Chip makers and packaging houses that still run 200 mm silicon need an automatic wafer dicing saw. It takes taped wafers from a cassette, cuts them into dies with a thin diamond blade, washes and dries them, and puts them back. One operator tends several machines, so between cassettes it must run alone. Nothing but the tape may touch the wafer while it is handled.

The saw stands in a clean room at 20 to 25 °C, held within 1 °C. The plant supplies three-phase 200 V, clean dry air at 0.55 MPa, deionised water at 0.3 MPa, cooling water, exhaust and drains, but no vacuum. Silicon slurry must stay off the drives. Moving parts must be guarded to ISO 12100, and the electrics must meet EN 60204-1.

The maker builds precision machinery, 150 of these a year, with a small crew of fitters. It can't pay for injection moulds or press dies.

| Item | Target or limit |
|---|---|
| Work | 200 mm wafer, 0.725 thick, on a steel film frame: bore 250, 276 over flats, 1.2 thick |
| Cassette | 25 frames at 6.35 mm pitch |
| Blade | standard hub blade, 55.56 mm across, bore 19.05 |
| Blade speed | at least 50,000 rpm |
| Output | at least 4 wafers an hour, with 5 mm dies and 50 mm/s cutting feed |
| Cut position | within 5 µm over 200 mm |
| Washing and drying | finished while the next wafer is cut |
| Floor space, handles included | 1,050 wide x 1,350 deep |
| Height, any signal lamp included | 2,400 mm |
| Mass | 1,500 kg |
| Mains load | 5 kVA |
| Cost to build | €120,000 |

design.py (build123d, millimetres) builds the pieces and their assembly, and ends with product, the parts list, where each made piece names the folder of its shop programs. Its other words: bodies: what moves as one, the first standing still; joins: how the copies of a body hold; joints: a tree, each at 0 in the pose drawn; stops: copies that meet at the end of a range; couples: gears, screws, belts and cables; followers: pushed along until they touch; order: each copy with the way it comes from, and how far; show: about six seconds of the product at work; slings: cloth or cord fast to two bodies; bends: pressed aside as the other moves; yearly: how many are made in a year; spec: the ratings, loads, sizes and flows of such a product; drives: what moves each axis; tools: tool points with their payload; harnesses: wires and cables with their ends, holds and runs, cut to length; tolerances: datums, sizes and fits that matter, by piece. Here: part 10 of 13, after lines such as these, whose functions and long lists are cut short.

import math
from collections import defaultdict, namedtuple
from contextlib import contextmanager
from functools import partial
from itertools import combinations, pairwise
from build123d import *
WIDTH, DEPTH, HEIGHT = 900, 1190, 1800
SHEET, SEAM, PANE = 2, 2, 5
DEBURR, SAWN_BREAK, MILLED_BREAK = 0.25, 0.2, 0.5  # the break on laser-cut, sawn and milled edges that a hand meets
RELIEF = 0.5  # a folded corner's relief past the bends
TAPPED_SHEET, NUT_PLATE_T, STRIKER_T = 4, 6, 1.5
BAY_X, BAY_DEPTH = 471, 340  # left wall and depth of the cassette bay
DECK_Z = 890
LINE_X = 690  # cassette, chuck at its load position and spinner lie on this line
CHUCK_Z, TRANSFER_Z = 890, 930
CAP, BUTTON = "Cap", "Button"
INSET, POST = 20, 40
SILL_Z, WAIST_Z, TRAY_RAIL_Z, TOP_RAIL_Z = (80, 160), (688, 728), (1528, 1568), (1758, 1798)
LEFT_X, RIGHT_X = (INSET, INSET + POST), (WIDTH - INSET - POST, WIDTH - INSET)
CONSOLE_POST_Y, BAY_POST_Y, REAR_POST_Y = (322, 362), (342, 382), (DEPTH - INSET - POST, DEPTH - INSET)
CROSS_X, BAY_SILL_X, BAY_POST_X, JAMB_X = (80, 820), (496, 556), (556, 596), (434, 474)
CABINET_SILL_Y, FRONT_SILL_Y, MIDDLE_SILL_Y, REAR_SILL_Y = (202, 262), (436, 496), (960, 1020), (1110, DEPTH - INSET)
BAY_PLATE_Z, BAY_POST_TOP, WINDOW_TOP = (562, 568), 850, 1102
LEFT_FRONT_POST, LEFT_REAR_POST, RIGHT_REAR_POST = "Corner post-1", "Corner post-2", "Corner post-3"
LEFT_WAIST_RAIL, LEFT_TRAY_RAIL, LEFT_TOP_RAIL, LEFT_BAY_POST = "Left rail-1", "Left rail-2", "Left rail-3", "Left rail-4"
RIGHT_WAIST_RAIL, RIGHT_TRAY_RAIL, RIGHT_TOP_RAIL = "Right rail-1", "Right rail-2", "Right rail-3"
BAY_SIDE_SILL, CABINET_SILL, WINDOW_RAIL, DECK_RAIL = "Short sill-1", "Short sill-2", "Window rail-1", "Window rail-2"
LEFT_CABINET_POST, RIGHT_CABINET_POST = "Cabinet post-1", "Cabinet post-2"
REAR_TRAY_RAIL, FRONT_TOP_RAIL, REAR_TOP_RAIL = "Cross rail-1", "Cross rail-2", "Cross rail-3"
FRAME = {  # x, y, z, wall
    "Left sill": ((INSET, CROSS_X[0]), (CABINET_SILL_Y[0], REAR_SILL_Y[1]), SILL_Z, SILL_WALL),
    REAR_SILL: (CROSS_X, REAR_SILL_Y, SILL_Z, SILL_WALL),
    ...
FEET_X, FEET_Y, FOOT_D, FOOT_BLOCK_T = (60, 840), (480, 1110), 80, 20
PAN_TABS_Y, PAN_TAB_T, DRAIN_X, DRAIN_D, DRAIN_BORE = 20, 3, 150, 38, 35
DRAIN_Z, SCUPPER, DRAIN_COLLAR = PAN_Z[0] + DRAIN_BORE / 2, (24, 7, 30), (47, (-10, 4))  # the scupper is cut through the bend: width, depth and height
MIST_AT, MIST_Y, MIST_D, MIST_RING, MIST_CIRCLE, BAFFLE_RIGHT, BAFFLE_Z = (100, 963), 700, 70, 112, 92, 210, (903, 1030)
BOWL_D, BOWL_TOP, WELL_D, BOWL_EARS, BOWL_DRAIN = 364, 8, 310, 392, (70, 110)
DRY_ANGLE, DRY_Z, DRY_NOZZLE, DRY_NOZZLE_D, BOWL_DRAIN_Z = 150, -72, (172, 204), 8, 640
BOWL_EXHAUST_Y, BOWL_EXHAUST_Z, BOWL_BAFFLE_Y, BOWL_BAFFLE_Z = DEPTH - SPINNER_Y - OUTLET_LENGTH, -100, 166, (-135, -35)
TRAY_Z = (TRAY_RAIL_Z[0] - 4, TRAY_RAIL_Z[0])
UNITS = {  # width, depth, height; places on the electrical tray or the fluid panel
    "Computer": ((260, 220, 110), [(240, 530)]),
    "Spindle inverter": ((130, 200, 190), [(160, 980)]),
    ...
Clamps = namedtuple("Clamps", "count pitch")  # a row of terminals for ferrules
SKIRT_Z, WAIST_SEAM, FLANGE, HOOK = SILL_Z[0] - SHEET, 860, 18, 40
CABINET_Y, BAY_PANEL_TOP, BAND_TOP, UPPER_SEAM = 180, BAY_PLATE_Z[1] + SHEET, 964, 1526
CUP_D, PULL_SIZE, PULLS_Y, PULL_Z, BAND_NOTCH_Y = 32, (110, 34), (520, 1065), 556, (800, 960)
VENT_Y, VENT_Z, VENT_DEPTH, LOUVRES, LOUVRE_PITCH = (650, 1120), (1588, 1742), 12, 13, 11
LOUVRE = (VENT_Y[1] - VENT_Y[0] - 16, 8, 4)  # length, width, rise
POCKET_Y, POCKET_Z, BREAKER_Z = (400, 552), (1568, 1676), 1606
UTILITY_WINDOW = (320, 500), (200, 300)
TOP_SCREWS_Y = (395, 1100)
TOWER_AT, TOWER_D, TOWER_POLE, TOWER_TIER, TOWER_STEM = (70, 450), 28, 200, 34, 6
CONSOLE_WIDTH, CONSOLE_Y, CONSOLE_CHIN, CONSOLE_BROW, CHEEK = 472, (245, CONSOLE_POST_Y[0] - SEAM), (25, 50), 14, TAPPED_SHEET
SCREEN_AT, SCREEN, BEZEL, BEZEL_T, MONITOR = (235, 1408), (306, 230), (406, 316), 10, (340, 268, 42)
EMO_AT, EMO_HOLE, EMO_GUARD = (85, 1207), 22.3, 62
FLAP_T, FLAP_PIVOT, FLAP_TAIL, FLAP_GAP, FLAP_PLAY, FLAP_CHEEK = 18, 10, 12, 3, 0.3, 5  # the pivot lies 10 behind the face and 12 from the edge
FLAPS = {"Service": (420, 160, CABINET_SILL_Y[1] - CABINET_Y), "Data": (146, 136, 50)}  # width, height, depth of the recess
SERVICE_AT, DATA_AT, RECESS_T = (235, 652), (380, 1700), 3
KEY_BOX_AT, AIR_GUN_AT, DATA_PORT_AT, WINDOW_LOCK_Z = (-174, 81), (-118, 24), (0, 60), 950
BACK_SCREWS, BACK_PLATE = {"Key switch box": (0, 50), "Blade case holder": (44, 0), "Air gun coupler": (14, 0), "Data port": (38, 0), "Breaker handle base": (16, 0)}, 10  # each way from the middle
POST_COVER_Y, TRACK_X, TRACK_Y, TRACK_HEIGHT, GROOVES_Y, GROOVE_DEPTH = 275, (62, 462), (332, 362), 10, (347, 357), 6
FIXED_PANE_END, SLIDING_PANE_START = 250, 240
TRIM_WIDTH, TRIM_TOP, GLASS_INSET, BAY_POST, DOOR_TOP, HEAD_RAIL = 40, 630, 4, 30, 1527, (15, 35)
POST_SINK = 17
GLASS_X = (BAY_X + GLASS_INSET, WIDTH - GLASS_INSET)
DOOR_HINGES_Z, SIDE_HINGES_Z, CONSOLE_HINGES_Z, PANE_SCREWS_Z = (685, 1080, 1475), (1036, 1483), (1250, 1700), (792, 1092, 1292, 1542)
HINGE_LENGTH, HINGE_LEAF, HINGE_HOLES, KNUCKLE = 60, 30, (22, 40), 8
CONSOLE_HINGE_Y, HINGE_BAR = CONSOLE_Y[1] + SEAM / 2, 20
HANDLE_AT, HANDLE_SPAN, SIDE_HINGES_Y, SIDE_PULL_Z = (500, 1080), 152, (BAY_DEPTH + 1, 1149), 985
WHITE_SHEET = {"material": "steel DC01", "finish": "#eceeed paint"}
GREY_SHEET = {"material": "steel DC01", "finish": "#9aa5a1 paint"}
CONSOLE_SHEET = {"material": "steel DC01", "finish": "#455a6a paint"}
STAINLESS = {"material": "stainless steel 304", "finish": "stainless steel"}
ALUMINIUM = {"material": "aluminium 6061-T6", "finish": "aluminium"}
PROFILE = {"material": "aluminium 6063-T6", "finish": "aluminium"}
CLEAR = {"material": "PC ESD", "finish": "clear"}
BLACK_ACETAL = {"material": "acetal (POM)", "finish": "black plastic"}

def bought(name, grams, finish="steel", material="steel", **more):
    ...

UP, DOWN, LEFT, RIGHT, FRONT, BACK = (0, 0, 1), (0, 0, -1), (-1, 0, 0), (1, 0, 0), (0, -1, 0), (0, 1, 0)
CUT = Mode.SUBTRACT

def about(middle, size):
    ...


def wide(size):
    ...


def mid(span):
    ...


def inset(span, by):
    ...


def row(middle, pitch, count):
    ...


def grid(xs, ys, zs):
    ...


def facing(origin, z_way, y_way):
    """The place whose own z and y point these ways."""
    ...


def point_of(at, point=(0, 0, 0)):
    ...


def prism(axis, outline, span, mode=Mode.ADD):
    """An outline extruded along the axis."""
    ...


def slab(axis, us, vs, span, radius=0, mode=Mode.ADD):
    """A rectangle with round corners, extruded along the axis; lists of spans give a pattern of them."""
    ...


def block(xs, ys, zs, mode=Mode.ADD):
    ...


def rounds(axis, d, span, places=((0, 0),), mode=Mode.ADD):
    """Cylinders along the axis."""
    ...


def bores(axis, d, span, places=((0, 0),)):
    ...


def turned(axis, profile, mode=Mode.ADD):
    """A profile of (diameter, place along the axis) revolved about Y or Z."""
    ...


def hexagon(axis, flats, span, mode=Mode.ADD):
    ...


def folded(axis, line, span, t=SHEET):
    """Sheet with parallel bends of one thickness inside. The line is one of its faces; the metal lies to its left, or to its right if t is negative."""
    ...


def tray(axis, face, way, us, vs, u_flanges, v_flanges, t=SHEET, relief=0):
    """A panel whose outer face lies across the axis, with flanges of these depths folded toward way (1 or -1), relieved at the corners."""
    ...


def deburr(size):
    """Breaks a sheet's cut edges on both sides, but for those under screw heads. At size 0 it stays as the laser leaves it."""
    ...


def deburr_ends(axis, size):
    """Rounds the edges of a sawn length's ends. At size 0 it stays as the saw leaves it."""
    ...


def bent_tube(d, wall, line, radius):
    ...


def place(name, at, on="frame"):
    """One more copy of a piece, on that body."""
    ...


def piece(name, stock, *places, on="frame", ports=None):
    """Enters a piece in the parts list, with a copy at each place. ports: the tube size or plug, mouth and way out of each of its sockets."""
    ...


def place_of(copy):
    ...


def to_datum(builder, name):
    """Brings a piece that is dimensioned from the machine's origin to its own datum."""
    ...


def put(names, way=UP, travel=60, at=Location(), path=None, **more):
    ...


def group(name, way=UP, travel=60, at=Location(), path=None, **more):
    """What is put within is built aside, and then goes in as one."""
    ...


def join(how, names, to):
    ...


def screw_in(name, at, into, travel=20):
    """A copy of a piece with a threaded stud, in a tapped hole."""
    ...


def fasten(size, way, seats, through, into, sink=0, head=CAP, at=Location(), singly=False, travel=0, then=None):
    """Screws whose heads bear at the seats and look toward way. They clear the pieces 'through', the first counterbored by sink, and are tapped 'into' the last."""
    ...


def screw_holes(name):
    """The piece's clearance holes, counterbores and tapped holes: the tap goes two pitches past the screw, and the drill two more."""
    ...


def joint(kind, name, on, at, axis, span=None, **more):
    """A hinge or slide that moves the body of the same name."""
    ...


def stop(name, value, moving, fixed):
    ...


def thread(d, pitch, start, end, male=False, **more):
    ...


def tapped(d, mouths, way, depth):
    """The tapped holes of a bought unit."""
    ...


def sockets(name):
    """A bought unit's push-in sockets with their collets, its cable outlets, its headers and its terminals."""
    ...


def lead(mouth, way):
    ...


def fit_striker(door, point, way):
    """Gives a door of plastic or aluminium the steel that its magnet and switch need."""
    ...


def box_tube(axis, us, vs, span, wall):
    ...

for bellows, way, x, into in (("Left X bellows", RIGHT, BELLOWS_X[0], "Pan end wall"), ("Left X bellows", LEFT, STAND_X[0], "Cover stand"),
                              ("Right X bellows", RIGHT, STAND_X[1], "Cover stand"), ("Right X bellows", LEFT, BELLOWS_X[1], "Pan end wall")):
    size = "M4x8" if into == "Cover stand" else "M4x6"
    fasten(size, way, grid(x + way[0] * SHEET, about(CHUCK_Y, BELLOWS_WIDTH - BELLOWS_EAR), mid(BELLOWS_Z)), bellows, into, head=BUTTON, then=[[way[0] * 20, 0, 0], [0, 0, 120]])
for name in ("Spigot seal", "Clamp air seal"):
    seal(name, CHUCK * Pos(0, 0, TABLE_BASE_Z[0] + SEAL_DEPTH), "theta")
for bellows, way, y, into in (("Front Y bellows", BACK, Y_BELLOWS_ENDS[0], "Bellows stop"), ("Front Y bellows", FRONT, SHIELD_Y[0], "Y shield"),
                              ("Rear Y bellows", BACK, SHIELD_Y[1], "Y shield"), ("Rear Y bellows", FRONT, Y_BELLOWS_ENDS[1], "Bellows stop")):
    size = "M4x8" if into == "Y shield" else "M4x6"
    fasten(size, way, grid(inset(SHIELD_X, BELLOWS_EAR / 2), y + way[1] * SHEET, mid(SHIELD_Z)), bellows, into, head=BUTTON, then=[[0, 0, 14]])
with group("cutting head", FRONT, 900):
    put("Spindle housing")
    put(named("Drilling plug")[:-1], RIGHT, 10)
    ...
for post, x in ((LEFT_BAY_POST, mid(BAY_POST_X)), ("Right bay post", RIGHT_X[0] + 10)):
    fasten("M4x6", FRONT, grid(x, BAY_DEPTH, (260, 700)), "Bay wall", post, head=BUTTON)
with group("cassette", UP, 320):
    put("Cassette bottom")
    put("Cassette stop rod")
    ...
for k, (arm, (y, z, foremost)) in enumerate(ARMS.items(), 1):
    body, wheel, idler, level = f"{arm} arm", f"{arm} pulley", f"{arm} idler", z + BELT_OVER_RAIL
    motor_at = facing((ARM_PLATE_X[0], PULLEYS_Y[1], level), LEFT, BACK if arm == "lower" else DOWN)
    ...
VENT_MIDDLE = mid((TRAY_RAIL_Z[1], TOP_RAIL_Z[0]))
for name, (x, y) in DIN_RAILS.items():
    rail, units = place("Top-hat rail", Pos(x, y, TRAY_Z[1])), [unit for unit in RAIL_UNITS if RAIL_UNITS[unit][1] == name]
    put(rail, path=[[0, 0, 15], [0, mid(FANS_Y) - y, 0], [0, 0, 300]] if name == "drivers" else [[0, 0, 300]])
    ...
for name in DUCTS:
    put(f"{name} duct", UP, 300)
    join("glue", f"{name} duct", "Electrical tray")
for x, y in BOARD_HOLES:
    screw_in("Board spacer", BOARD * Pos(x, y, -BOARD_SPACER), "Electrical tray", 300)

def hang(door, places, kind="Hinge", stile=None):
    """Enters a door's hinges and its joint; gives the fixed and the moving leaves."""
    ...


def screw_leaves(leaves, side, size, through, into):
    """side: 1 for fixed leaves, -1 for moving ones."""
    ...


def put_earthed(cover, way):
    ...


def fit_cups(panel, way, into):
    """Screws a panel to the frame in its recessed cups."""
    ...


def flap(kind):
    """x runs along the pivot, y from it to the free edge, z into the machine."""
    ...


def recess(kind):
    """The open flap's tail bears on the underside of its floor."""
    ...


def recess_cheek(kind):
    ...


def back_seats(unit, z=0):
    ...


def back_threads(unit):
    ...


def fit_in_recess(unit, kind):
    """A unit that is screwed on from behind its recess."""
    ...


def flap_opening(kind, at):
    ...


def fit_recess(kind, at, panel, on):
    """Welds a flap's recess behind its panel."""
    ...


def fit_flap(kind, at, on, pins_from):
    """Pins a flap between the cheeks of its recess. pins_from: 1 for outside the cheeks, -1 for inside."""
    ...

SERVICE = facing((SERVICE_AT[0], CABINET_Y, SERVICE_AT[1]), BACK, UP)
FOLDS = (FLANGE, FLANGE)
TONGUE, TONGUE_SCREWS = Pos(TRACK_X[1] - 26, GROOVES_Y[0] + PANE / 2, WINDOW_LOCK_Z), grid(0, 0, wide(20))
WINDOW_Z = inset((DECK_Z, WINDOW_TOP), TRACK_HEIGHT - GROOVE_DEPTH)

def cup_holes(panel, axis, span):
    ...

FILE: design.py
@piece("Window seal", bought("self-adhesive lip seal 8 x 5, cut to 190", 4, "clear", "silicone"), Pos(mid((SLIDING_PANE_START, FIXED_PANE_END)), GROOVES_Y[1] - PANE / 2, mid(WINDOW_Z)))
def make_window_seal():
    """Its lip wipes the sliding pane, and keeps the spray in."""
    with BuildPart() as p:
        gap = GROOVES_Y[1] - GROOVES_Y[0] - PANE
        prism("Z", [(-4, 0), (4, 0), (4, -1), (-0.5, -1), (4, -gap - 0.5), (1.5, -gap - 0.5), (-3, -1), (-4, -1)], wide(190))
    return p.part


@piece("Window lock", bought("solenoid guard lock switch 24 V", 45, "black plastic", "PBT-GF30"), Pos(TRACK_X[1], GROOVES_Y[1] - 1, WINDOW_LOCK_Z), ports=lead((0, -1, 0), RIGHT))
def make_window_lock():
    with BuildPart() as p:
        block((-20, 0), wide(11), wide(64))
        block((-20, -6), wide(4), wide(12), CUT)
        screw_holes("Window lock")
    return p.part


@piece("Lock tongue", bought("tongue actuator for a guard lock switch", 15, **STAINLESS, threads=tapped(4, TONGUE_SCREWS, BACK, 7.5)), TONGUE, on="window")
def make_lock_tongue():
    """The lock's bolt drops into its eye"""
    with BuildPart() as p:
        block(wide(10), (0, 7.5), wide(30))
        block((0, 18), (5.5, 7.5), wide(10))
        block((10, 15), (5.5, 7.5), wide(5), CUT)
        screw_holes("Lock tongue")
    return p.part


@piece("Finger pull", bought("finger pull 50 x 14, brass inserts", 9, "black plastic", "ABS", threads=tapped(4, grid(wide(32), 0, 0), UP, 8)))
def make_finger_pull():
    with BuildPart() as p:
        prism("X", [(-7, 0), (7, 0), (7, 12, 2), (-11, 12, 1), (-11, 9), (-7, 9)], wide(50))
        screw_holes("Finger pull")
    return p.part


@piece("Right lower panel", WHITE_SHEET, Pos(WIDTH, BAY_DEPTH + SEAM, SKIRT_Z))
def make_right_lower_panel(edge_break=DEBURR):
    with BuildPart() as p:
        tray("X", WIDTH, -1, (BAY_DEPTH + SEAM, DEPTH), (SKIRT_Z, WAIST_SEAM), FOLDS, (HOOK, FLANGE), relief=RELIEF)
        slab("X", [about(y, PULL_SIZE[0]) for y in PULLS_Y], about(PULL_Z, PULL_SIZE[1]), (WIDTH - SHEET, WIDTH), 3, CUT)
        slab("Z", about(FEET_X[1], 56), [about(y, 70) for y in FEET_Y], (SKIRT_Z, SKIRT_Z + SHEET), 3, CUT)  # its hook passes the foot blocks
        cup_holes("Right lower panel", "X", (WIDTH - SHEET, WIDTH))
        bores("Z", 6, about(WAIST_SEAM, 2 * SHEET), [tuple(point_of(place_of("Panel switch-1"))[:2])])
        to_datum(p, "Right lower panel")
        screw_holes("Right lower panel")
        deburr(edge_break)
    return p.part


@piece("Recessed pull", bought("snap-in recessed pull 110 x 34", 20, "black plastic", "ABS"), *(Pos(WIDTH, y, PULL_Z) for y in PULLS_Y))
def make_recessed_pull():
    with BuildPart() as p:
        length, height = PULL_SIZE
        slab("X", wide(length - 0.4), wide(height - 0.4), (-16, 0), 3)
        barb = [(-SHEET - 0.2, height / 2 + 0.6), (-SHEET - 0.8, height / 2 + 0.6), (-8, height / 2 - 0.2)]
        prism("Y", barb + [(x, -z) for x, z in barb[::-1]], wide(30))
        slab("X", wide(length + 8), wide(height + 6), (0, 1.5), 4)
        slab("X", wide(length - 4), wide(height - 4), (-14, 1.5), 2, CUT)
    return p.part


@piece("Panel switch", bought("cover interlock switch 24 V, brass inserts", 14, "#d8b830 plastic", "PBT-GF30", threads=tapped(4, grid(0, wide(24), 0), UP, 7)),
       Pos(WIDTH - 10, BAND_NOTCH_Y[1] - 36, WAIST_SEAM), ports=lead((0, 0, 0), DOWN))
def make_panel_switch():
    with BuildPart() as p:
        block(wide(16), wide(60), (0, 4))
        block(wide(16), wide(36), (4, 16))
        screw_holes("Panel switch")
    return p.part


@piece("Left lower panel", WHITE_SHEET, Pos(0, CABINET_Y + FLANGE + SEAM, SKIRT_Z))
def make_left_lower_panel(edge_break=DEBURR):
    with BuildPart() as p:
        tray("X", 0, 1, (CABINET_Y + FLANGE + SEAM, DEPTH), (SKIRT_Z, WAIST_SEAM), FOLDS, FOLDS, relief=RELIEF)
        cup_holes("Left lower panel", "X", (0, SHEET))
        to_datum(p, "Left lower panel")
        deburr(edge_break)
    return p.part


@piece("Rear lower panel", WHITE_SHEET, Pos(INSET, DEPTH, SKIRT_Z))
def make_rear_lower_panel(edge_break=DEBURR):
    with BuildPart() as p:
        span = (DEPTH - SHEET, DEPTH)
        tray("Y", DEPTH, -1, (INSET, WIDTH - INSET), (SKIRT_Z, WAIST_SEAM), (0, 0), FOLDS)
        block((WIDTH - HOOK - SEAM, WIDTH), (DEPTH - FLANGE, DEPTH), (SKIRT_Z, SKIRT_Z + 2 * SHEET + RELIEF), CUT)
        cup_holes("Rear lower panel", "Y", span)
        bores("Y", DRAIN_D + 10, span, [(DRAIN_X, DRAIN_Z)])
        bores("Y", 62, span, [(LINE_X + BOWL_DRAIN[0], BOWL_DRAIN_Z), (LINE_X, CHUCK_Z + BOWL_EXHAUST_Z)])
        slab("Y", *UTILITY_WINDOW, span, 8, CUT)
        to_datum(p, "Rear lower panel")
        deburr(edge_break)
    return p.part


put("Bay left panel", LEFT)
put("Bay right panel", RIGHT)
put("Bay front panel", FRONT)
with group("cabinet front", FRONT, 400):
    put("Cabinet front panel")
    fit_recess("Service", SERVICE, "Cabinet front panel", "frame")
    for unit in ("Key switch box", "Blade case holder", "Air gun coupler"):
        fit_in_recess(unit, "Service")
for post in (LEFT_CABINET_POST, RIGHT_CABINET_POST):
    fasten("M4x8", FRONT, grid(mid(FRAME[post][0]), CABINET_SILL_Y[1] - RECESS_T, 770), "Service recess", post, head=BUTTON, travel=90)
fit_flap("Service", SERVICE, "frame", pins_from=1)
with group("right lower panel", RIGHT):
    put("Right lower panel")
    put("Recessed pull", RIGHT)
    put("Panel switch")
    fasten("M4x8", DOWN, grid(0, wide(24), -SHEET), "Right lower panel", "Panel switch", head=BUTTON, at=place_of("Panel switch-1"))
join("snap", "Recessed pull", "Right lower panel")
for panel, sill, xs, ys in (("Bay front panel", "Bay front sill", (600, 780), 33), ("Bay left panel", BAY_SIDE_SILL, 510, (70, 160)), ("Bay right panel", "Right sill", 867, (100, 280)),
                            ("Cabinet front panel", CABINET_SILL, (120, 400), 222), ("Right lower panel", "Right sill", 867, (400, 1040))):
    fasten("M4x8", DOWN, grid(xs, ys, SKIRT_Z), panel, sill, head=BUTTON)
fit_cups("Right lower panel", RIGHT, "Panel lug")
fit_cups("Bay right panel", RIGHT, "Panel lug")
put_earthed("Left lower panel", LEFT)
fit_cups("Left lower panel", LEFT, [LEFT_FRONT_POST, LEFT_REAR_POST])
put_earthed("Rear lower panel", BACK)
fit_cups("Rear lower panel", BACK, [LEFT_REAR_POST, RIGHT_REAR_POST])
put("Deck", FRONT, 440)
put("Post cover", FRONT, 100)
fasten("M4x6", RIGHT, grid(TRACK_X[0], TRACK_Y[0] + 3, (940, 1050)), "Post cover", LEFT_FRONT_POST, head=BUTTON)
with group("chamber window", path=[[3, 0, 0], [0, -400, 0]]):
    put("Window track-1")
    put("Fixed window")
    put("Window seal", FRONT)
    put("Sliding window")
    put("Window track-2")
    put("Window jamb", RIGHT)
    for track, z in zip(("Window track-1", "Window track-2"), inset((DECK_Z, WINDOW_TOP), TRACK_HEIGHT / 2)):
        fasten("M4x16", RIGHT, [(TRACK_X[1] + 7.5, TRACK_Y[0] + 6, z)], "Window jamb", track, 4.5)
    put("Window lock", BACK)
    fasten("M4x20", LEFT, grid(-10, 0, wide(48)), "Window lock", "Window jamb", 10, at=place_of("Window lock-1"))
    put("Lock tongue", path=[[-15, 0, 0], [0, 30, 0]])
    fasten("M4x12", FRONT, TONGUE_SCREWS, "Sliding window", "Lock tongue", head=BUTTON, at=TONGUE * Pos(0, -PANE, 0))
    pull = place("Finger pull", facing((TONGUE.position.X, GROOVES_Y[0] - PANE / 2, 1050), FRONT, RIGHT), "window")
    put(pull, FRONT)
    fasten("M4x12", DOWN, grid(wide(32), 0, -PANE), "Sliding window", pull, head=BUTTON, at=place_of(pull))
join("glue", "Fixed window", ["Window track-1", "Window seal"])
fasten("M4x16", UP, grid(about(mid(TRACK_X), 280), TRACK_Y[0] + 6, DECK_Z + TRACK_HEIGHT), ["Window track-1", "Deck"], DECK_RAIL)

fasten("M4x16", DOWN, grid(about(mid(TRACK_X), 280), TRACK_Y[0] + 6, WINDOW_TOP - TRACK_HEIGHT), "Window track-2", WINDOW_RAIL)
joint("slide", "window", "frame", (TRACK_X[1], GROOVES_Y[0], WINDOW_Z[0]), LEFT, (0, SLIDING_PANE_START - TRACK_X[0]))  # the lock frees it only when the spindle stands
stop("window", 0, "Sliding window", "Window jamb")
stop("window", SLIDING_PANE_START - TRACK_X[0], "Sliding window", "Post cover")


# ======== Upper panels, vent, breaker handle and signal tower
BREAKER = facing((WIDTH - FLANGE + SHEET, mid(POCKET_Y), BREAKER_Z), RIGHT, UP)
TOWER = Pos(*TOWER_AT, HEIGHT)
BREAKER_HANDLE = "rotary breaker handle with detent, lockable, brass inserts and shaft"
SIGNAL_TOWER = "signal tower 28, three tiers, 24 V 3 W"


def tower_tier(k):
    return TOWER * Pos(0, 0, TOWER_POLE + k * TOWER_TIER)


def tower_lamp():
    rounds("Z", TOWER_D, (0, TOWER_TIER))
    bores("Z", TOWER_STEM, (0, TOWER_TIER))


def louvre_hood(length, width, rise):
    """Stands out toward +x, and is open below."""
    with BuildPart(mode=Mode.PRIVATE) as hood:
        prism("Y", [(0, -width / 2), (rise, -width / 2), (0, width / 2)], wide(length))
        prism("Z", [(0, -length / 2), (rise, rise - length / 2), (rise, length / 2 - rise), (0, length / 2)], wide(width), Mode.INTERSECT)
    return hood.part


@piece("Left upper panel", WHITE_SHEET, Pos(0, CONSOLE_POST_Y[0], WAIST_SEAM + SEAM))
def make_left_upper_panel(edge_break=DEBURR):
    with BuildPart() as p:
        tray("X", 0, 1, (CONSOLE_POST_Y[0], DEPTH), (WAIST_SEAM + SEAM, HEIGHT), (0, FLANGE), (FLANGE, HOOK), relief=RELIEF)
        cup_holes("Left upper panel", "X", (0, SHEET))
        to_datum(p, "Left upper panel")
        screw_holes("Left upper panel")
        deburr(edge_break)
    return p.part


@piece("Rear upper panel", WHITE_SHEET, Pos(INSET, DEPTH, WAIST_SEAM + SEAM))
def make_rear_upper_panel(edge_break=DEBURR):
    with BuildPart() as p:
        tray("Y", DEPTH, -1, (INSET, WIDTH - INSET), (WAIST_SEAM + SEAM, TOP_RAIL_Z[1]), (0, 0), FOLDS)
        cup_holes("Rear upper panel", "Y", (DEPTH - SHEET, DEPTH))
        bores("Y", MIST_D + 10, (DEPTH - SHEET, DEPTH), [MIST_AT])
        slab("Y", [about(x, 80) for x in row(300, 95, 4)], [about(z, 5) for z in row(VENT_MIDDLE, 14, 8)], (DEPTH - SHEET, DEPTH), mode=CUT)  # cooling air
        to_datum(p, "Rear upper panel")
        deburr(edge_break)
    return p.part


@piece("Right upper panel", WHITE_SHEET, Pos(WIDTH, BAY_DEPTH + SEAM, UPPER_SEAM))
def make_right_upper_panel(edge_break=DEBURR):
    with BuildPart() as p:
        tray("X", WIDTH, -1, (BAY_DEPTH + SEAM, DEPTH), (UPPER_SEAM, HEIGHT), FOLDS, (FLANGE, HOOK), relief=RELIEF)
        slab("X", VENT_Y, VENT_Z, (WIDTH - SHEET, WIDTH), 2, CUT)
        slab("X", POCKET_Y, POCKET_Z, (WIDTH - SHEET, WIDTH), 2, CUT)
        to_datum(p, "Right upper panel")
        screw_holes("Right upper panel")
        deburr(edge_break)
    return p.part


@piece("Vent louvre", GREY_SHEET, Pos(WIDTH - SHEET - VENT_DEPTH, mid(VENT_Y), mid(VENT_Z)))
def make_vent_louvre(edge_break=DEBURR):
    with BuildPart() as p:
        length, height = VENT_Y[1] - VENT_Y[0], VENT_Z[1] - VENT_Z[0]
        tray("X", 0, 1, wide(length + 4), wide(height + 4), (VENT_DEPTH, VENT_DEPTH), (VENT_DEPTH, VENT_DEPTH), 1)
        hood = louvre_hood(*LOUVRE)
        for x, mode in ((1, Mode.ADD), (0, CUT)):
            with Locations(*grid(x, 0, row(0, LOUVRE_PITCH, LOUVRES))):
                add(hood, mode=mode)
        if edge_break:
            mouths = row(-LOUVRE[1] / 2, LOUVRE_PITCH, LOUVRES)
            lips = [edge for edge in p.edges().filter_by(Axis.Y) if round(edge.center().Z, 3) in mouths and edge.center().X > LOUVRE[2] / 2]
            chamfer(lips, edge_break)
            for sill in mouths:
                prism("Y", [(1 - edge_break, sill), (1, sill), (1, sill - edge_break)], inset(wide(LOUVRE[0]), 1), CUT)
    return p.part


@piece("Breaker pocket", WHITE_SHEET, Pos(WIDTH - FLANGE, mid(POCKET_Y), BREAKER_Z))
def make_breaker_pocket():
    with BuildPart() as p:
        depth = FLANGE - SHEET
        tray("X", WIDTH - FLANGE, 1, inset(POCKET_Y, -SHEET), inset(POCKET_Z, -SHEET), (depth, depth), (depth, depth))
        bores("X", 14, (WIDTH - FLANGE, WIDTH), [(mid(POCKET_Y), BREAKER_Z)])
        to_datum(p, "Breaker pocket")
        screw_holes("Breaker pocket")
    return p.part


@piece("Breaker handle base", bought(BREAKER_HANDLE, 70, "black plastic", "PA6", threads=tapped(4, back_seats("Breaker handle base"), UP, 7)), BREAKER)
def make_breaker_handle_base():
    with BuildPart() as p:
        slab("Z", wide(56), wide(56), (0, 8), 6)
        rounds("Z", 44, (8, 22))
        bores("Z", 8.06, (0, 22))
        screw_holes("Breaker handle base")
    return p.part


@piece("Breaker handle", bought(BREAKER_HANDLE, 45, "#d8102c plastic", "PA6"), BREAKER, on="breaker")
def make_breaker_handle():
    with BuildPart() as p:
        (x, _), (width, _, _) = UNITS["Main breaker"][1][0], UNITS["Main breaker"][0]
        rounds("Z", 8, (x + width / 2 - 10 - BREAKER.position.X, 22.05))  # its end is square, and turns the breaker's drive
        rounds("Z", 36, (22.05, 28))
        slab("Z", wide(14), (-28, 16), (28, 42), 5)
    return p.part


@piece("Top front wall", WHITE_SHEET, Pos(GLASS_X[0], BAY_DEPTH, TRAY_Z[0]))
def make_top_front_wall(edge_break=DEBURR):
    with BuildPart() as p:
        block((0, WIDTH - GLASS_X[0]), (0, SHEET), (0, HEIGHT - TRAY_Z[0]))
        screw_holes("Top front wall")
        deburr(edge_break)
    return p.part


@piece("Roof", WHITE_SHEET, Pos(HOOK + SEAM, CONSOLE_POST_Y[0], TOP_RAIL_Z[1]))
def make_roof(edge_break=DEBURR):
    with BuildPart() as p:
        (left, right), span = inset((0, WIDTH), HOOK + SEAM), (TOP_RAIL_Z[1], HEIGHT)
        prism("Z", [(left, CONSOLE_POST_Y[0]), (JAMB_X[1], CONSOLE_POST_Y[0]), (JAMB_X[1], BAY_POST_Y[0]), (right, BAY_POST_Y[0]), (right, DEPTH), (left, DEPTH)], span)
        bores("Z", 12, span, [TOWER_AT])
        to_datum(p, "Roof")
        screw_holes("Roof")
        deburr(edge_break)
    return p.part


@piece("Tower pole", bought(SIGNAL_TOWER, 146, "aluminium", "aluminium", threads=tapped(4, grid(0, wide(40), 0), UP, 6)), TOWER, ports=lead((0, 0, TOWER_POLE - 40), DOWN))
def make_tower_pole():
    with BuildPart() as p:
        cap = TOWER_POLE + 3 * TOWER_TIER
        turned("Z", [(20, 0), (52, 0), (52, 6), (TOWER_D - 2, 6), (TOWER_D - 2, TOWER_POLE - 40), (TOWER_D, TOWER_POLE - 38), (TOWER_D, TOWER_POLE), (TOWER_STEM, TOWER_POLE),
                     (TOWER_STEM, cap), (TOWER_D, cap), (TOWER_D, cap + 8), (TOWER_D - 4, cap + 10), (0, cap + 10), (0, TOWER_POLE - 40), (20, TOWER_POLE - 40)])
        screw_holes("Tower pole")
    return p.part


@piece("Green lamp", bought(SIGNAL_TOWER, 20, "#0c9a6c plastic", "PC"), tower_tier(0))
def make_green_lamp():
    with BuildPart() as p:
        tower_lamp()
    return p.part


@piece("Amber lamp", bought(SIGNAL_TOWER, 20, "#f8ae1c plastic", "PC"), tower_tier(1))
def make_amber_lamp():
    with BuildPart() as p:
        tower_lamp()
    return p.part


@piece("Red lamp", bought(SIGNAL_TOWER, 20, "#e4102c plastic", "PC"), tower_tier(2))
def make_red_lamp():
    with BuildPart() as p:
        tower_lamp()
    return p.part


put_earthed("Rear upper panel", BACK)
fit_cups("Rear upper panel", BACK, [LEFT_REAR_POST, RIGHT_REAR_POST])
put("Left upper panel", LEFT)
fit_cups("Left upper panel", LEFT, [LEFT_FRONT_POST, LEFT_REAR_POST])
with group("right upper panel", RIGHT, 90):
    put("Right upper panel")
    put(["Vent louvre", "Breaker pocket"], LEFT)
    put(["Breaker handle base", "Breaker handle"], RIGHT, 90)
    fasten("M4x8", DOWN, back_seats("Breaker handle base", -SHEET), "Breaker pocket", "Breaker handle base", head=BUTTON, at=BREAKER)
join("weld", ["Vent louvre", "Breaker pocket"], "Right upper panel")
joint("hinge", "breaker", "frame", point_of(BREAKER), RIGHT, (0, 90), holds_by=["Breaker handle base-1", "Breaker handle-1"])
put("Top front wall", FRONT)
for rail, z in (("Front tray rail", mid(TRAY_RAIL_Z)), (FRONT_TOP_RAIL, mid(TOP_RAIL_Z))):
    fasten("M4x6", FRONT, grid((530, 825), BAY_DEPTH, z), "Top front wall", rail, head=BUTTON)
with group("roof"):
    put("Roof")
    put(["Tower pole", "Green lamp", "Amber lamp", "Red lamp"])
    fasten("M4x8", DOWN, grid(0, wide(40), -SHEET), "Roof", "Tower pole", head=BUTTON, at=TOWER)
for side, rail, panel_x, roof_x in zip(("Left", "Right"), (LEFT_TOP_RAIL, RIGHT_TOP_RAIL), inset((0, WIDTH), 32), inset((0, WIDTH), 50)):
    fasten("M4x6", UP, grid(panel_x, TOP_SCREWS_Y, HEIGHT), f"{side} upper panel", rail, head=BUTTON)
    fasten("M4x6", UP, grid(roof_x, TOP_SCREWS_Y, HEIGHT), "Roof", rail, head=BUTTON)


# ======== Cassette bay: trim, posts, panes and door
INNER_X = inset(GLASS_X, PANE)
BAY_POSTS_X, BAY_POSTS_Y = inset(INNER_X, BAY_POST / 2), BAY_DEPTH - BAY_POST / 2
DOOR_Y, GLASS_Z = (GLASS_INSET, GLASS_INSET + PANE), (TRIM_TOP + 3, HEIGHT - PANE)
HEAD_RAILS_X = inset(INNER_X, HEAD_RAIL[0] / 2)
HANDLE = facing((HANDLE_AT[0], DOOR_Y[0], HANDLE_AT[1]), FRONT, UP)
TRIM_Z = (0, TRIM_TOP - BAY_PANEL_TOP)
DOOR_SWITCH_SCREWS = grid(-BAY_POST / 2, (12, 38), 11)
DOOR_SWITCH_LEAD = 29  # it runs back inside the left trim


def side_trim(way):
    """Polished box tube, mitred at the front; way is toward the middle of the bay."""
    box_tube("Y", tuple(sorted((0, way * TRIM_WIDTH))), TRIM_Z, (0, BAY_DEPTH), SHEET)
    prism("Z", [(0, 0), (way * TRIM_WIDTH, 0), (way * TRIM_WIDTH, TRIM_WIDTH)], TRIM_Z, CUT)


@piece("Front trim", STAINLESS, Pos(BAY_X, 0, BAY_PANEL_TOP))
def make_front_trim(edge_break=SAWN_BREAK):
    with BuildPart() as p:
        length = WIDTH - BAY_X
        box_tube("X", (0, TRIM_WIDTH), TRIM_Z, (0, length), SHEET)
        prism("Z", [(0, 0), (length, 0), (length - TRIM_WIDTH, TRIM_WIDTH), (TRIM_WIDTH, TRIM_WIDTH)], TRIM_Z, Mode.INTERSECT)
        deburr_ends(Axis.X, edge_break)
        screw_holes("Front trim")
    return p.part


@piece("Left trim", STAINLESS, Pos(BAY_X, 0, BAY_PANEL_TOP))
def make_left_trim(edge_break=SAWN_BREAK):
    with BuildPart() as p:
        side_trim(1)
        deburr_ends(Axis.Y, edge_break)
        bores("Z", 10, about(TRIM_Z[1], 2 * SHEET), [(BAY_POSTS_X[0] - BAY_X, DOOR_Y[1] + DOOR_SWITCH_LEAD)])
        screw_holes("Left trim")
    return p.part


@piece("Right trim", STAINLESS, Pos(WIDTH, 0, BAY_PANEL_TOP))
def make_right_trim(edge_break=SAWN_BREAK):
    with BuildPart() as p:
        side_trim(-1)
        deburr_ends(Axis.Y, edge_break)
        screw_holes("Right trim")
    return p.part


@piece("Left glazing post", PROFILE, Pos(BAY_POSTS_X[0], BAY_POSTS_Y, TRIM_TOP))
def make_left_glazing_post():
    with BuildPart() as p:
        glazing_post()
        screw_holes("Left glazing post")
    return p.part


@piece("Right glazing post", PROFILE, Pos(BAY_POSTS_X[1], BAY_POSTS_Y, TRIM_TOP))
def make_right_glazing_post():
    with BuildPart() as p:
        glazing_post()
        screw_holes("Right glazing post")
    return p.part


def glazing_post():
    slab("Z", wide(BAY_POST), wide(BAY_POST), (0, GLASS_Z[1] - TRIM_TOP), 1.5)
    block(wide(6), (-BAY_POST / 2, 4 - BAY_POST / 2), (0, GLASS_Z[1] - TRIM_TOP), CUT)


@piece("Head rail", PROFILE, *(Pos(x, DOOR_Y[1], GLASS_Z[1]) for x in HEAD_RAILS_X))
def make_head_rail():
    with BuildPart() as p:
        block(wide(HEAD_RAIL[0]), (0, BAY_DEPTH - BAY_POST - DOOR_Y[1]), (-HEAD_RAIL[1], 0))
        screw_holes("Head rail")
    return p.part


@piece("Left pane", CLEAR, Pos(GLASS_X[0], DOOR_Y[1], GLASS_Z[0]))
def make_left_pane():
    with BuildPart() as p:
        block((GLASS_X[0], INNER_X[0]), (DOOR_Y[1], BAY_DEPTH), (TRIM_TOP, GLASS_Z[1]))
        to_datum(p, "Left pane")
        screw_holes("Left pane")
    return p.part


@piece("Right pane", CLEAR, Pos(INNER_X[1], DOOR_Y[0], GLASS_Z[0]))
def make_right_pane():
    with BuildPart() as p:
        block((INNER_X[1], GLASS_X[1]), (DOOR_Y[0], BAY_DEPTH), (TRIM_TOP, GLASS_Z[1]))
        to_datum(p, "Right pane")
        screw_holes("Right pane")
    return p.part


@piece("Top pane", CLEAR, Pos(GLASS_X[0], DOOR_Y[0], DOOR_TOP + 4))
def make_top_pane():
    with BuildPart() as p:
        block((GLASS_X[0], INNER_X[1]), DOOR_Y, (DOOR_TOP + 4, GLASS_Z[1]))
        to_datum(p, "Top pane")
        screw_holes("Top pane")
    return p.part


@piece("Roof pane", CLEAR, Pos(GLASS_X[0], DOOR_Y[0], GLASS_Z[1]))
def make_roof_pane():
    with BuildPart() as p:
        block(GLASS_X, (DOOR_Y[0], BAY_DEPTH), (GLASS_Z[1], HEIGHT))
        to_datum(p, "Roof pane")
        screw_holes("Roof pane")
    return p.part


@piece("Hinge backing bar", {**ALUMINIUM, "finish": "black paint"}, Pos(INNER_X[1], HINGE_HOLES[0], GLASS_Z[0]))
def make_hinge_backing_bar():
    with BuildPart() as p:
        block((-5, 0), (-8, 12), (0, DOOR_TOP - GLASS_Z[0]))
        screw_holes("Hinge backing bar")
    return p.part


@piece("Cassette door", CLEAR, Pos(GLASS_X[0], DOOR_Y[0], GLASS_Z[0]), on="cassette door")
def make_cassette_door():
    with BuildPart() as p:
        block((GLASS_X[0], INNER_X[1] - 1), DOOR_Y, (GLASS_Z[0], DOOR_TOP))
        to_datum(p, "Cassette door")
        screw_holes("Cassette door")
    return p.part


@piece("Door stile", STAINLESS, Pos(WIDTH - HINGE_HOLES[0], DOOR_Y[0] - 2, GLASS_Z[0]), on="cassette door")
def make_door_stile(edge_break=DEBURR):
    with BuildPart() as p:
        block(wide(26), (-5, 0), (0, DOOR_TOP - GLASS_Z[0]))
        screw_holes("Door stile")
        deburr(edge_break)
    return p.part


@piece("Door handle", bought("bow handle 10 x 152", 125, "chrome", threads=tapped(4, grid(0, wide(HANDLE_SPAN), 0), UP, 9)), HANDLE, on="cassette door")
def make_door_handle():
    with BuildPart() as p:
        low, high = wide(HANDLE_SPAN)
        bent_tube(10, 0, [(0, low, 0), (0, low, 34), (0, high, 34), (0, high, 0)], 12)
        screw_holes("Door handle")
    return p.part


@piece("Door switch", bought("door interlock switch with magnet catch, 24 V, brass inserts", 35, "#d8dadb plastic", "PBT-GF30", threads=tapped(4, DOOR_SWITCH_SCREWS, RIGHT, 8)),
       Pos(BAY_POSTS_X[0], DOOR_Y[1], TRIM_TOP), ports=lead((0, DOOR_SWITCH_LEAD, 0), DOWN))
def make_door_switch():
    with BuildPart() as p:
        block((-BAY_POST / 2, 12), (STRIKER_T, 46), (0, 18))
        screw_holes("Door switch")
    return p.part


with group("bay trim", FRONT, 360):
    put("Front trim")
    put(["Left trim", "Right trim"], BACK)
    for side, x in zip(("Left", "Right"), BAY_POSTS_X):
        put(f"{side} glazing post")
        fasten("M6x25", DOWN, [(x, BAY_POSTS_Y, TRIM_TOP - SHEET)], f"{side} trim", f"{side} glazing post", TRIM_Z[1] - SHEET)
    put("Door switch")
    bay_tie = screw_in("Tie mount", facing((BAY_POSTS_X[0], BAY_DEPTH, 840), BACK, RIGHT), "Left glazing post", 10)
join("weld", ["Left trim", "Right trim"], "Front trim")
for trim, panel, xs, ys in (("Front trim", "Bay front panel", (580, 800), 22), ("Left trim", "Bay left panel", BAY_X + 20, (80, 170)), ("Right trim", "Bay right panel", WIDTH - 20, (170, 290))):
    fasten("M5x12", UP, grid(xs, ys, BAY_PANEL_TOP + SHEET), [trim, panel], "Bay top plate", TRIM_Z[1] - SHEET)
for post, rails, x in (("Left glazing post", ("Front tray rail", FRONT_TOP_RAIL), BAY_POSTS_X[0] + 9), ("Right glazing post", ("Corner hanger", "Corner hanger"), BAY_POSTS_X[1] - 9)):
    for rail, z in zip(rails, (mid(TRAY_RAIL_Z), mid(TOP_RAIL_Z)) if rails[0] != rails[1] else (1590, 1735)):
        fasten("M4x20", FRONT, [(x, BAY_DEPTH - BAY_POST + POST_SINK, z)], [post, "Top front wall"], rail, POST_SINK)
for k, (side, way, x) in enumerate(zip(("Left", "Right"), (LEFT, RIGHT), GLASS_X), 1):
    put(f"{side} pane", FRONT, 360)
    join("glue", f"{side} pane", f"{side} trim")  # its foot is bedded in silicone
    fasten("M4x12", way, grid(x, BAY_POSTS_Y - 9, PANE_SCREWS_Z[way[0] < 0:]), f"{side} pane", f"{side} glazing post", head=BUTTON)
    put(f"Head rail-{k}")
    fasten("M4x12", way, grid(x, (60, 230), GLASS_Z[1] - HEAD_RAIL[1] / 2), f"{side} pane", f"Head rail-{k}", head=BUTTON)
fasten("M4x12", LEFT, DOOR_SWITCH_SCREWS, "Left pane", "Door switch", head=BUTTON, at=place_of("Door switch-1") * Pos(-PANE, 0, 0))
put("Top pane", FRONT)
fasten("M4x12", FRONT, grid(HEAD_RAILS_X, DOOR_Y[0], about(GLASS_Z[1] - HEAD_RAIL[1] / 2, 18)), "Top pane", "Head rail", head=BUTTON)
put("Roof pane")
fasten("M4x12", UP, grid(HEAD_RAILS_X, (40, 280), HEIGHT), "Roof pane", "Head rail", head=BUTTON)
fixed, moving = hang("cassette door", [Pos(WIDTH, 0, z) for z in DOOR_HINGES_Z], "Corner hinge", "Door stile")
put("Hinge backing bar", FRONT)
with group("cassette door", FRONT):
    put("Door stile")
    put(fixed + moving, BACK, 20)
    put("Cassette door", BACK, 40)
    for leaf in moving:
        fasten("M4x12", BACK, grid(-HINGE_HOLES[0], DOOR_Y[1], wide(HINGE_HOLES[1])), ["Cassette door", leaf], "Door stile", head=BUTTON, at=place_of(leaf))
    stop("cassette door", 0, fit_striker("Cassette door", (BAY_POSTS_X[0], DOOR_Y[1], TRIM_TOP + 11), BACK), "Door switch")
    put("Door handle", FRONT)
    fasten("M4x12", DOWN, grid(0, wide(HANDLE_SPAN), -PANE), "Cassette door", "Door handle", head=BUTTON, at=HANDLE)
for leaf in fixed:
    fasten("M4x12", RIGHT, grid(2 - KNUCKLE / 2, HINGE_HOLES[0], wide(HINGE_HOLES[1])), [leaf, "Right pane"], "Hinge backing bar", head=BUTTON, at=place_of(leaf))


# ======== Right band and side doors
SIDE_DOOR_Z = (BAND_TOP + SEAM, TRAY_Z[0] - SEAM)
SIDE_DOOR_WIDTH = (SIDE_HINGES_Y[1] - SIDE_HINGES_Y[0]) / 2 - SEAM


@piece("Rear hinge bar", PROFILE, Pos(RIGHT_X[1], SIDE_HINGES_Y[1] + 1, WAIST_SEAM + 6))
def make_rear_hinge_bar():
    with BuildPart() as p:
        block((RIGHT_X[1], GLASS_X[1]), (SIDE_HINGES_Y[1] + 1, DEPTH - SHEET), (WAIST_SEAM + 6, SIDE_DOOR_Z[1]))
        to_datum(p, "Rear hinge bar")
        screw_holes("Rear hinge bar")
    return p.part


@piece("Side band", {**STAINLESS, "finish": "#6f848c paint"}, Pos(WIDTH, BAY_DEPTH, WAIST_SEAM + SEAM))
def make_side_band(edge_break=DEBURR):
    with BuildPart() as p:
        foot = WAIST_SEAM + SEAM
        tray("X", WIDTH, -1, (BAY_DEPTH, DEPTH), (foot, BAND_TOP), (38, FLANGE), FOLDS, relief=RELIEF)
        block((RIGHT_X[1], WIDTH), (SIDE_HINGES_Y[1] - 1, DEPTH - 2 * SHEET), (BAND_TOP - 2 * SHEET - RELIEF, BAND_TOP), CUT)
        slab("X", BAND_NOTCH_Y, about(foot, 44), (RIGHT_X[1], WIDTH), 4, CUT)
        to_datum(p, "Side band")
        screw_holes("Side band")
        deburr(edge_break)
    return p.part


@piece("Side door", CLEAR)
def make_side_door():
    with BuildPart() as p:
        block(wide(PANE), (0, SIDE_DOOR_WIDTH), (0, SIDE_DOOR_Z[1] - SIDE_DOOR_Z[0]))
        screw_holes("Side door")
    return p.part


@piece("Guard switch", bought("double door interlock switch with magnet catches, 24 V", 70, "black plastic", "PBT-GF30"), Pos(INNER_X[1] - STRIKER_T, mid(SIDE_HINGES_Y), TRAY_Z[0]),
       ports={"contacts": ("Micro-Fit 2x2", (-26, -49, -9), FRONT)})
def make_guard_switch():
    with BuildPart() as p:
        block((-34, 0), wide(90), (-18, 0))
        sockets("Guard switch")
        screw_holes("Guard switch")
    return p.part


put("Rear hinge bar", RIGHT)
fasten("M5x20", RIGHT, grid(GLASS_X[1] - 5.5, REAR_POST_Y[1] - 11, (900, 1420)), "Rear hinge bar", RIGHT_REAR_POST, 5.5)
put("Side band", RIGHT)
fasten("M4x12", BACK, grid(BAY_POSTS_X[1] - 6, BAY_DEPTH + SHEET, (895, 940)), "Side band", "Right glazing post", head=BUTTON, then=[[0, 0, 120]])
fasten("M4x12", BACK, grid(WIDTH - 11, DEPTH, (885, 940)), "Side band", "Rear hinge bar", head=BUTTON)
put("Guard switch", DOWN, 20)
fasten("M4x20", DOWN, grid(-24, wide(60), -12), ["Guard switch", "Electrical tray"], RIGHT_TRAY_RAIL, 6, at=place_of("Guard switch-1"))
for body, y, axis, through, post in (("front side door", SIDE_HINGES_Y[0], DOWN, ["Right pane"], "Right glazing post"), ("rear side door", SIDE_HINGES_Y[1], UP, [], "Rear hinge bar")):
    door = place("Side door", facing((INNER_X[1] + PANE / 2, y - axis[2], SIDE_DOOR_Z[0]), UP, (0, -axis[2], 0)), body)
    fixed, moving = hang(body, [facing((WIDTH, y, z), axis, LEFT) for z in SIDE_HINGES_Z])
    plates = [place("Nut plate", place_of(leaf) * Pos(-HINGE_HOLES[0], KNUCKLE / 2 + PANE, 0), body) for leaf in moving]
    pull = place("Finger pull", facing((GLASS_X[1], mid(SIDE_HINGES_Y) + 36 * axis[2], SIDE_PULL_Z), RIGHT, UP), body)
    with group(body, RIGHT):
        put(door)
        put(fixed + moving + [pull], RIGHT)
        put(plates, LEFT)
        screw_leaves(moving, -1, "M4x12", [door], plates)
        striker = fit_striker(door, (INNER_X[1], mid(SIDE_HINGES_Y) + 22 * axis[2], TRAY_Z[0] - 10), LEFT)
        fasten("M4x12", DOWN, grid(wide(32), 0, -PANE), door, pull, head=BUTTON, at=place_of(pull))
    screw_leaves(fixed, 1, "M4x12", through, post)
    stop(body, 0, striker, "Guard switch")


# ======== Console
DATA = facing((DATA_AT[0], CONSOLE_Y[0], DATA_AT[1]), BACK, DOWN)
DISPLAY = facing((SCREEN_AT[0], CONSOLE_Y[0], SCREEN_AT[1]), FRONT, UP)
EMO = facing((EMO_AT[0], CONSOLE_Y[0], EMO_AT[1]), FRONT, UP)
CONSOLE_LINE = [(CONSOLE_Y[1], HEIGHT), (CONSOLE_Y[0] + CONSOLE_BROW, HEIGHT), (CONSOLE_Y[0], HEIGHT - CONSOLE_BROW), (CONSOLE_Y[0], WINDOW_TOP + CONSOLE_CHIN[1]),
                (CONSOLE_Y[0] + CONSOLE_CHIN[0], WINDOW_TOP), (CONSOLE_Y[1], WINDOW_TOP)]
CONSOLE_TIE = facing((24, CONSOLE_Y[0] + 44, 1330), BACK, LEFT)
CONSOLE_SWITCH = facing((300, CONSOLE_Y[1], WINDOW_TOP + POST), DOWN, LEFT)
EMO_SWITCH = "emergency stop switch 22, latching, two break contacts, with guard ring"


@piece("Console shell", CONSOLE_SHEET, Pos(CHEEK, CONSOLE_Y[0], WINDOW_TOP), on="console")
def make_console_shell(edge_break=DEBURR):
    with BuildPart() as p:
        span = (CONSOLE_Y[0], CONSOLE_Y[0] + SHEET)
        folded("X", CONSOLE_LINE + [(CONSOLE_Y[1], WINDOW_TOP + 54)], inset((0, CONSOLE_WIDTH), CHEEK))
        slab("Y", about(SCREEN_AT[0], SCREEN[0] + 6), about(SCREEN_AT[1], SCREEN[1] + 6), span, 2, CUT)
        bores("Y", EMO_HOLE, span, [EMO_AT])
        flap_opening("Data", DATA)
        to_datum(p, "Console shell")
        screw_holes("Console shell")
        deburr(edge_break)
    return p.part


@piece("Console cheek", CONSOLE_SHEET, *(Pos(x, CONSOLE_Y[0], WINDOW_TOP) for x in (0, CONSOLE_WIDTH - CHEEK)), on="console")
def make_console_cheek(edge_break=DEBURR):
    with BuildPart() as p:
        prism("X", [(*corner, 2 * SHEET) for corner in CONSOLE_LINE], (0, CHEEK))
        to_datum(p, "Console cheek")
        screw_holes("Console cheek")
        deburr(edge_break)
    return p.part


@piece("Data recess", CONSOLE_SHEET)
def make_data_recess():
    with BuildPart() as p:
        recess("Data")
        bores("Z", 14, about(FLAPS["Data"][2], 2 * RECESS_T), [DATA_PORT_AT])
        screw_holes("Data recess")
    return p.part


@piece("Data recess cheek", CONSOLE_SHEET)
def make_data_recess_cheek():
    with BuildPart() as p:
        recess_cheek("Data")
    return p.part


@piece("Data flap", CONSOLE_SHEET)
def make_data_flap(edge_break=DEBURR):
    with BuildPart() as p:
        flap("Data")
        slab("Z", about(-45, 14), about(FLAPS["Data"][1] - FLAP_TAIL, 14), (0, FLAP_T), 3, CUT)  # finger notch
        deburr(edge_break)
    return p.part


@piece("Data port", bought("panel hub, two USB-A, brass inserts", 40, "black plastic", "ABS", threads=back_threads("Data port")),
       DATA * Pos(*DATA_PORT_AT, FLAPS["Data"][2] - RECESS_T), on="console", ports=lead((0, 0, 0), UP))
def make_data_port():
    with BuildPart() as p:
        block(wide(90), wide(30), (-BACK_PLATE, 0))
        block(wide(60), wide(30), (-22, -BACK_PLATE))
        slab("Z", [about(x, 13) for x in wide(26)], wide(6), (-22, -12), mode=CUT)
        screw_holes("Data port")
    return p.part


@piece("Screen bezel", BLACK_ACETAL, DISPLAY, on="console")
def make_screen_bezel():
    with BuildPart() as p:
        slab("Z", wide(BEZEL[0]), wide(BEZEL[1]), (0, BEZEL_T), 4)
        chamfer(p.edges().group_by(Axis.Z)[-1], 2)
        slab("Z", wide(SCREEN[0]), wide(SCREEN[1]), (0, BEZEL_T), 3, CUT)
        chamfer(p.faces().sort_by(Axis.Z)[-1].inner_wires()[0].edges(), BEZEL_T - 2)
        screw_holes("Screen bezel")
    return p.part


@piece("Touch screen", bought("open-frame touch monitor 15 inch, 24 V 20 W", 2900, "#c9cfdc plastic"), DISPLAY, on="console",
       ports={name: (plug, (x, -MONITOR[1] / 2 - 4, -32), FRONT, RIGHT) for name, plug, x in (("supply", "Micro-Fit 2x1", -95), ("touch", "USB-A", -70), ("video", "HDMI", -40))})
def make_touch_screen():
    with BuildPart() as p:
        width, height, depth = MONITOR
        block(wide(SCREEN[0] + 4), wide(SCREEN[1] + 4), (-SHEET, -0.1))
        block(wide(width + 32), wide(height), (-SHEET - 2, -SHEET))
        slab("Z", wide(width), wide(height), (-SHEET - depth, -SHEET - 2), 4)
        sockets("Touch screen")
        screw_holes("Touch screen")
    return p.part


@piece("Emergency stop body", bought(EMO_SWITCH, 60, "#f2d21c plastic", "PA6", threads=[thread(22, 1, (0, 0, 0), (0, 0, -12), True)]), EMO, on="console",
       ports={"contacts": (Clamps(4, 4.2), (0, 5, -38), BACK)})
def make_emergency_stop_body():
    with BuildPart() as p:
        turned("Z", [(0, -45), (21, -45), (21, -12), (22, -12), (22, 0), (EMO_GUARD - 4, 0), (EMO_GUARD, 16), (EMO_GUARD - 4, 16), (EMO_GUARD - 9, 3), (28, 3), (28, 10), (14.06, 10), (14.06, -8), (0, -8)])
        block(wide(22), (5, 11), (-45, -30), CUT)
        sockets("Emergency stop body")
    return p.part


@piece("Emergency stop button", bought(EMO_SWITCH, 14, "#dc1028 plastic", "PA6"), EMO, on="emergency stop")
def make_emergency_stop_button():
    with BuildPart() as p:
        turned("Z", [(0, -4), (14, -4), (14, 14), (38, 14), (40, 16), (40, 21), (34, 25), (20, 27), (0, 27.5)])
    return p.part


@piece("Emergency stop nut", bought("panel nut M22 x 1", 3, "black plastic", "PA6", threads=[thread(22, 1, (0, 0, 0), (0, 0, -6))]), EMO * Pos(0, 0, -SHEET), on="console")
def make_emergency_stop_nut():
    with BuildPart() as p:
        hexagon("Z", 28, (-6, 0))
        bores("Z", 22, (-6, 0))
    return p.part


console_catch = place("Guard switch", CONSOLE_SWITCH)
put(console_catch, FRONT)
fasten("M4x16", DOWN, grid(-24, wide(60), -12), console_catch, WINDOW_RAIL, 6, at=CONSOLE_SWITCH)
fixed, moving = hang("console", [facing((-KNUCKLE / 2, CONSOLE_HINGE_Y, z), DOWN, RIGHT) for z in CONSOLE_HINGES_Z])
stop("console", 0, "Console shell", console_catch)

with group("console", FRONT, 360):
    put("Console shell")
    put_earthed("Console cheek-1", LEFT)
    put("Console cheek-2", RIGHT)
    tie_bar = place("Nut plate", CONSOLE_TIE * facing((0, CONSOLE_TIE.position.X - CHEEK - HINGE_LENGTH / 2, 0), BACK, DOWN), "console")  # holds the cables near the line of the hinges
    put(tie_bar, BACK)
    fit_recess("Data", DATA, "Console shell", "console")
    fit_in_recess("Data port", "Data")
    fit_flap("Data", DATA, "console", pins_from=-1)
    put("Touch screen", path=[[0, 20, 0], [25, 0, 0], [0, 70, 0]])
    put("Screen bezel", FRONT)
    fasten("M3x10", DOWN, grid(wide(MONITOR[0] + 18), wide(MONITOR[1] - 40), -SHEET - 2), ["Touch screen", "Console shell"], "Screen bezel", at=DISPLAY)
    put(["Emergency stop body", "Emergency stop button"], FRONT)
    put("Emergency stop nut", BACK, 90)
    put(fixed + moving, LEFT)
    screw_leaves(moving, -1, "M4x6", [], "Console cheek-1")
screw_leaves(fixed, 1, "M4x12", ["Left upper panel"], "Console hinge bar")
join("weld", "Console cheek", "Console shell")
join("weld", tie_bar, "Console cheek-1")
joint("slide", "emergency stop", "console", point_of(EMO), BACK, (0, 4), holds_by=["Emergency stop body-1", "Emergency stop button-1"])


# ======== Hoses, cables and wires
HOSE_BORES = {4: 2.5, 6: 4, 8: 5, 10: 6.5}
PHASES = [("L1", "brown"), ("L2", "black"), ("L3", "grey")]
CORE_COLOURS = ("white", "brown", "green", "yellow", "grey", "pink", "blue", "red", "black", "violet", "grey-pink", "red-blue", "white-green", "brown-green")  # DIN 47100
MOTOR_CORES = [("U", "brown", 4.5), ("V", "black", 4.5), ("W", "grey", 4.5), ("PE", "green-yellow", 0)]
ENCODER_CORES = [("5V", "red", 0.1), ("0V", "blue", 0.1), ("D+", "white", 0), ("D-", "violet", 0)]
THETA_CABLES = {"theta motor": ("4x0.5 screened ETFE chain cable", 5.2, MOTOR_CORES), "theta encoder": ("4x0.14 screened chain cable", 4.4, ENCODER_CORES)}  # thin, for the X chain's bend
